Teaching, hospital and inspection laboratories measure small things through a microscope. Before a reading means anything, each objective's eyepiece scale, or its camera's pixels, must be compared with a known length. They need a calibration slide (a stage micrometer): a plate with marks of known size that lies on the stage in place of a specimen.

One slide must serve the whole bench, from stereo microscopes to oil-immersion objectives, which focus only about 0.2 mm in front of their lens. Light comes from below or above. From 100× upward, both directions of the field must be calibrated without turning the slide. Some camera software instead measures a single round mark by itself. Users must find each mark's place with the bare eye. Slides are wiped with tissue and 70% ethanol, and get immersion oil on them.

| Need | Target or limit |
|---|---|
| Yearly number | 20,000 |
| Works cost, packed | 12 dollars or less |
| Outline, for slide holders and racks | 25 × 75 mm, each within 0.3 mm |
| Thickness, for the same | 0.9 to 1.2 mm |
| Covered by stage clips | up to 7 mm at each short end |
| Eyepiece fields | 20 mm wide at 10×, down to 0.2 mm at 1,000× |
| Known length in the widest field | 8 mm or more |
| Divisions across the narrowest field | 10 or more |
| Error of a length that spans nine tenths of the narrowest field | 1% or less |
| Camera fields | 0.1 to 1.2 mm high, 1,000 pixel rows |
| Error with a round mark, one pixel of reading error included | 2% or less |
| Holder's spring finger, on one end | 3 N, no chipping |
| Finger pressing the free end, other end held | 3 N, no breakage |
| Cleaning | 250 wipes, marks intact |
| Temperature | 10 to 40 °C |

**Design reasoning**

**A hundredfold range of fields**

The widest eyepiece field is 20 mm and the narrowest 0.2 mm. At 10× the user needs a long scale with lines that can be told apart. At 1,000× the user needs ten divisions within 0.2 mm, so the pitch must be 0.02 mm or less.

One scale could in principle do both: 10 mm long, in steps of 0.01 mm. At 10×, though, that pitch looks 0.1 mm wide. The eye separates about 0.07 mm at reading distance (one arcminute at 250 mm), so the scale would be close to a grey bar. I split the job:

- A coarse ruler, 10 mm long in steps of 0.1 mm, for fields from 20 mm down to about 2 mm.
- A fine cross, 1 mm each way in steps of 0.01 mm, for fields of 2 mm and less. Its two scales calibrate both directions without turning the slide.

**Why one round mark is not enough**

The software needs the whole circle in view, yet large enough in pixels. I allow ±1 µm on the diameter and add one pixel.

- A 0.15 mm dot alone doesn't fit a field 0.1 mm high.
- A 0.07 mm dot alone fits, but in the 1.2 mm field a pixel is 1.2 µm, and (1 + 1.2) / 70 = 3.1%. The limit is 2%.

With both, the small dot serves fields up to 0.2 mm high and the large one serves the rest. The worst errors are then (1 + 0.2) / 70 = 1.7% and (1 + 1.2) / 150 = 1.5%.

**The choices weighed**

| Choice | Taken | Rejected | What decides |
|---|---|---|---|
| Scales | Ruler and cross | One 10 mm scale in 0.01 mm steps | It blurs at 10× |
| Round marks | 0.15 and 0.07 mm | Either alone | Fit, or the 2% limit |
| Marks | Thin metal film | Grooves cut in the plate | A groove is a score to break at, and it holds oil |
| Plate | Soda-lime glass | Fused silica | Its lower expansion gains under 0.02%, at a higher price |
| Plate | Soda-lime glass | Acrylic | It scratches, and ethanol can craze it |
| Arrangement | One row on the long centreline | Two rows | One stage knob reaches every target |

**Marks that lie in one focal plane**

The marks go on the top face. An oil objective that focuses 0.2 mm away can't reach marks under 1 mm of glass.

The film is chromium, 0.1 µm thick. It blocks light from below and reflects light from above. It is harder than aluminium, which tissue would soon scratch. At a numerical aperture of 1.25, the depth of focus is about 0.55 × 1.52 / 1.25² = 0.5 µm, so the whole film is sharp at once. The drawing sinks the marks by the film's thickness to show their outlines, but no glass is removed.

I leave the film without a cover glass. A cemented cover would add a piece and a joint exposed to ethanol and oil. The price is some loss of sharpness with strong dry objectives corrected for a cover. Whether the cross and the dots can still be read within their limits there is open, and must be tried with such objectives before release.

**Lines thin enough to count**

The ruler has 101 ticks, each 10 µm wide, with 90 µm clear between them. At 10× such a line looks 0.1 mm wide, which the eye can see. Single ticks are 0.5 mm long, every fifth 0.7 mm and every tenth 0.9 mm, so the user can count in groups.

On the cross, lines of 10 µm would fill the pitch. Its lines are 3 µm wide and leave 7 µm clear. Contact exposure holds lines down to about 2 µm, so this leaves a margin. On the arms the ticks are 0.10, 0.13 and 0.16 mm long.

At that length, the ticks of the two scales would run through each other in the middle. Within the central 0.2 mm they are therefore shortened to 43 µm, and to 80 µm at every fifth. The scales then meet in a small closed grid of 4 × 4 divisions.

**Finding a 0.07 mm dot**

A dot of 0.07 mm is at the eye's limit, so bold lines 0.12 mm wide lead to each target:

- The cross sits in a ring 3.92 mm across its outside.
- Each dot has four dashes, from 1.8 to 3.6 mm from its centre. A camera field 1.2 mm high and twice as wide reaches only 1.34 mm from its centre, so the software sees the dot alone.
- The ruler's baseline runs on to 12.5 mm in all, and a cross line 6.7 mm long marks its middle.

No bold line enters a scale. The baseline's bold ends start at the last ticks, which still stand out 0.39 mm on each side of them.

The user centres a target with a weak objective, then changes to the strong one. At 1,000× the ring and dashes are far outside the field.

**Four targets between the stage clips**

From the short edge next to the ruler, the centres lie at 14.6, 32.3, 46.8 and 63.0 mm. The outermost marks stay 8.35 mm from one end and 8.4 mm from the other, clear of 7 mm clips. With the ruler centred, the 20 mm field reaches 10 mm to each side and the ring starts 15.7 mm away, so no other target distracts.

A slide laid face down can't be focused with the strongest objectives. The ruler's cross line therefore has a break of 0.35 mm on one side. With the marks up and the ruler at the left, the break is on the far side.

**A plate to survive holder and fingers**

Holders and racks fix the outline at 25 × 75 mm. I take 1 mm float sheet, used at its bought thickness of 1.0 ± 0.05 mm. Both faces keep their float surface, and nothing needs polishing.

The hardest case is a user who holds one end and presses 3 N on the other. With the full 75 mm as lever, the moment is 225 N·mm. At the thinnest, 0.95 mm, the section modulus with its bevels is 3.7 mm³, so the stress is about 60 MPa. I estimate that the clean face breaks at some 85 MPa, and the ground edges sooner. Handbooks count on only about 45 MPa for annealed float glass, so some slides would snap under the finger and could cut it. So the plate must be chemically strengthened between grinding and coating, which puts its faces and its ground edges under compression. The model still names plain soda-lime glass, and the strengthening has to be added to it. For strengthened glass the handbooks count on about 150 MPa, 2.5 times the stress. The cost is still to be settled, and the margin must be tested before release, ground edges included.

Sharp glass edges chip under the holder's finger. A 0.2 mm bevel at 45° runs round both faces and leaves a flat land 0.6 mm high for the finger to bear on.

**One mask for every mark**

| Item | Material | Process | What it asks of the shape |
|---|---|---|---|
| Slide | Soda-lime glass | Scribed and snapped from 1 mm float sheet, edges ground with a wet diamond wheel, then chemically strengthened | Straight edges, no holes or inside corners |
| Marks, a coat on the slide | Chromium | Vacuum coating, resist, contact exposure, wet etching | One flat face, lines of 2 µm or more |

At 20,000 a year, one master mask is shared by many slides, and a single exposure places all four targets. Ruling each slide line by line would take machine time for more than 300 ticks.

The sheet and the photomask are bought, and so is the foam-lined storage box. There is nothing to assemble, only an order of work: cut, grind, bevel, wash, strengthen, wash, coat, pattern, wash, inspect, pack with the marks up. Grinding comes before coating because its grit would scratch the film.

**Check against the brief**

| Target | Verdict |
|---|---|
| Outline within 0.3 mm | Met: 25 × 75 mm, ground to ±0.1 mm |
| Thickness 0.9 to 1.2 mm | Met: 0.95 to 1.05 mm |
| Clear of 7 mm clips | Met: 8.35 mm at the closer end |
| 8 mm known length | Met: 10 mm |
| 10 divisions in the narrowest field | Met: 18 in nine tenths of it |
| Length error 1% | To be tested: the cross's limit of ±1.5 µm over 0.18 mm is 0.83% |
| Eyepiece fields 20 to 0.2 mm | Met: the ruler down to 2 mm, the cross below that, in both directions |
| Camera fields 0.1 to 1.2 mm high | Met: the small dot fits up to 0.2 mm, the large one above that |
| Round-mark error 2% | To be tested: 1.7% at the limit of ±1 µm |
| 10 to 40 °C | Met: 20 K × 9 µm/m·K adds 0.018% to any length |
| 3 N from the holder's finger | To be tested for chipping |
| 3 N on the free end | To be tested once strengthening is in the model: about 60 MPa against 150 MPa for strengthened glass; annealed glass, at 45 MPa, would miss |
| 250 wipes | To be tested |
| Places found with the bare eye | To be tested: the finder lines are 0.12 mm wide, against about 0.07 mm that the eye separates |
| 12 dollars | Not costed; soda-lime glass, stock thickness, and one coat and mask serve it, but strengthening adds to it |

Weak spots I accept:

- The slide carries no lettering. The sizes must be read from the packing.
- The break that shows the marked face wants a lens or the weakest objective.
- A slide is no standard until its marks have been compared with a reference scale.

design.py (build123d, millimetres) builds the pieces and their assembly, and ends with product, the parts list, where each made piece names the folder of its shop programs. Its other words: bodies: what moves as one, the first standing still; order: each copy with the way it comes from, and how far; carries: the load of its use; yearly: how many are made in a year; spec: the ratings, loads, sizes and flows of such a product; tolerances: datums, sizes and fits that matter, by piece.

FILE: design.py
"""Stage micrometer: a glass slide with four calibration targets along its centreline."""
from build123d import *


# Plate: a microscope slide (ISO 8037-1 family, 75 to 76.2 x 25 to 26 x 1 to 1.2), for stage holders and slide slots
WIDTH, LENGTH, THICK = 25, 75, 1
BEVEL = 0.2  # 45 degrees, round both faces

# Centres of the targets, from the middle of the plate
RULER_Y, CROSS_Y, LARGE_DOT_Y, SMALL_DOT_Y = -22.9, -5.2, 9.3, 25.5

# All marks are one opaque chromium film on the unbroken top face.
# They are drawn engraved by the film's thickness, though no glass is cut
FILM = 0.0001  # thickness
BOLD_LINE = 0.12  # finder lines, which the bare eye sees; none enters a scale

# Ruler: 10 mm in divisions of 0.1, between the ends of a baseline and of a line across its middle
RULER_LENGTH, RULER_PITCH = 10, 0.1
RULER_TICKS = {10: 0.9, 5: 0.7, 1: 0.5}  # length of every tenth, fifth and single tick
RULER_LINE = 0.01  # width of all its ticks and of its spine
BASELINE, CROSS_LINE = 12.5, 6.7
CROSS_LINE_BREAK = 0.35  # on one side only: face up and with the ruler at the left, it lies on the far side

# Cross: 1 mm each way in divisions of 0.01, with a lighter centre, in a finder ring
CROSS_LENGTH, CROSS_PITCH, CROSS_CENTRE = 1, 0.01, 0.2
FINE_LINE = 0.003
FINE_TICKS = {10: 0.16, 5: 0.13, 1: 0.1}  # on the arms
CENTRE_TICKS = {5: 0.08, 1: 4 * CROSS_PITCH + FINE_LINE}  # where the scales meet they close a grid of 4 x 4
RING_RADIUS = 1.9

# Dots, each between four finder dashes
DOTS = {LARGE_DOT_Y: 0.15, SMALL_DOT_Y: 0.07}  # diameters
DASH_FROM, DASH_TO = 1.8, 3.6

# Limits at 20 C, plus or minus, between any two ticks of a scale and on a dot's diameter
RULER_ERROR, CROSS_ERROR, DOT_ERROR = 0.002, 0.0015, 0.001


def graduation(length, pitch, ticks, width):
    """A spine along y, centred on the origin, with ticks across it; all lines have one width."""
    with BuildSketch() as row:
        Rectangle(width, length)
        for every, tick in ticks.items():
            with GridLocations(0, every * pitch, 1, round(length / pitch) // every + 1):
                Rectangle(tick, width)
    return row.sketch


def finder_lines(start, end, angles):
    """Bold lines that point at the origin."""
    with BuildSketch() as lines:
        with Locations(*[Rot(Z=angle) * Pos((start + end) / 2, 0) for angle in angles]):
            Rectangle(end - start, BOLD_LINE)
    return lines.sketch


def ruler():
    tick_end = RULER_TICKS[10] / 2
    with BuildSketch() as target:
        add(graduation(RULER_LENGTH, RULER_PITCH, RULER_TICKS, RULER_LINE))
        add(finder_lines(RULER_LENGTH / 2, BASELINE / 2, [90, 270]))
        add(finder_lines(tick_end, CROSS_LINE / 2, [0]))
        add(finder_lines(tick_end + CROSS_LINE_BREAK, CROSS_LINE / 2, [180]))
    return target.sketch


def ringed_cross():
    arm = graduation((CROSS_LENGTH - CROSS_CENTRE) / 2, CROSS_PITCH, FINE_TICKS, FINE_LINE)
    centre = graduation(CROSS_CENTRE, CROSS_PITCH, CENTRE_TICKS, FINE_LINE)
    with BuildSketch() as target:
        Circle(RING_RADIUS + BOLD_LINE / 2)
        Circle(RING_RADIUS - BOLD_LINE / 2, mode=Mode.SUBTRACT)
        add([centre, centre.rotate(Axis.Z, 90)])
        with PolarLocations((CROSS_LENGTH + CROSS_CENTRE) / 4, 4):
            add(arm, rotation=90)
    return target.sketch


def dot(diameter):
    with BuildSketch() as target:
        Circle(diameter / 2)
        add(finder_lines(DASH_FROM, DASH_TO, [0, 90, 180, 270]))
    return target.sketch


def film_pattern():
    """What the photomask carries, placed as on the plate."""
    targets = {RULER_Y: ruler(), CROSS_Y: ringed_cross(), **{y: dot(diameter) for y, diameter in DOTS.items()}}
    with BuildSketch() as pattern:
        for y, target in targets.items():
            with Locations((0, y)):
                add(target)
    return pattern.sketch


def make_slide():
    film = film_pattern()
    with BuildPart() as slide:
        with BuildSketch():
            Rectangle(WIDTH, LENGTH)
        extrude(amount=THICK)
        chamfer(slide.edges().filter_by(Plane.XY), BEVEL)

        # The four targets
        with BuildSketch(Plane.XY.offset(THICK)):
            add(film)
        extrude(amount=-FILM, mode=Mode.SUBTRACT)
    return slide.part


if __name__ == "__main__":
    slide = make_slide()
    assembly = Compound(children=[
        Location((0, 0, 0)) * slide,  # Slide-1
    ])

GRIP = [WIDTH / 2, 4 - LENGTH / 2, THICK / 2]  # on a long edge, near one end and clear of the targets
WEIGHT, DRAG = 0.046, 0.02  # N: lifted, and sliding on the stage at a friction of 0.4
LIFT = 20

product = {
    "name": "Stage micrometer calibration slide",
    "yearly": 20000,
    "pieces": {"Slide": {"folder": "slide", "material": "soda-lime glass", "finish": "clear", "inside": "chrome"}},
    "bodies": {"slide": ["Slide-1"]},
    "order": [{"put": ["Slide-1"]}],
    "carries": [{"on": ["Slide-1"], "newtons": 3}],  # a stage clip, or a finger that wipes it
    "tolerances": {"Slide": {
        "datums": [[WIDTH / 4, 0, 0], [-WIDTH / 2, 0, THICK / 2], [0, LENGTH / 2, THICK / 2]],
        "features": [{"at": [WIDTH / 4, 0, THICK], "place": 0.05}],  # the float sheet's own thickness
    }},
    "spec": {
        "size": [WIDTH, LENGTH, THICK],
        "grams": 4.7,
        "mates": [["Slide-1", "slide"]],
        "wetted": ["Slide-1"],  # by cleaning and immersion; it carries no sample
        "meets": ["water", "ethanol", "immersion oil"],
        "range_c": [10, 40],
        # The holder's spring finger, 1 to 3 N, is the microscope's and is held open meanwhile
        "acts": [
            {"act": "lift", "mate": "bench", "from": 0, "to": LIFT, "grip": "Slide-1", "at": GRIP,
             "by": ["weight"], "curve": [[0, WEIGHT], [LIFT, WEIGHT]], "source": "worked"},
            {"act": "lay on stage", "mate": "microscope stage", "from": 0, "to": LIFT, "grip": "Slide-1", "at": GRIP,
             "by": ["weight"], "curve": [[0, -WEIGHT], [LIFT, -WEIGHT]], "source": "worked"},
            {"act": "push into stage holder", "mate": "stage holder", "from": 0, "to": WIDTH, "grip": "Slide-1", "at": GRIP,
             "by": ["friction on the stage", "back edge of the holder"],
             "curve": [[0, DRAG], [WIDTH - 0.2, DRAG], [WIDTH, 1]], "source": "worked; the 1 N at the stop is estimated"},
            {"act": "draw out of stage holder", "mate": "stage holder", "from": 0, "to": WIDTH, "grip": "Slide-1", "at": GRIP,
             "by": ["friction on the stage"], "curve": [[0, DRAG], [WIDTH, DRAG]], "source": "worked"},
        ],
    },
}
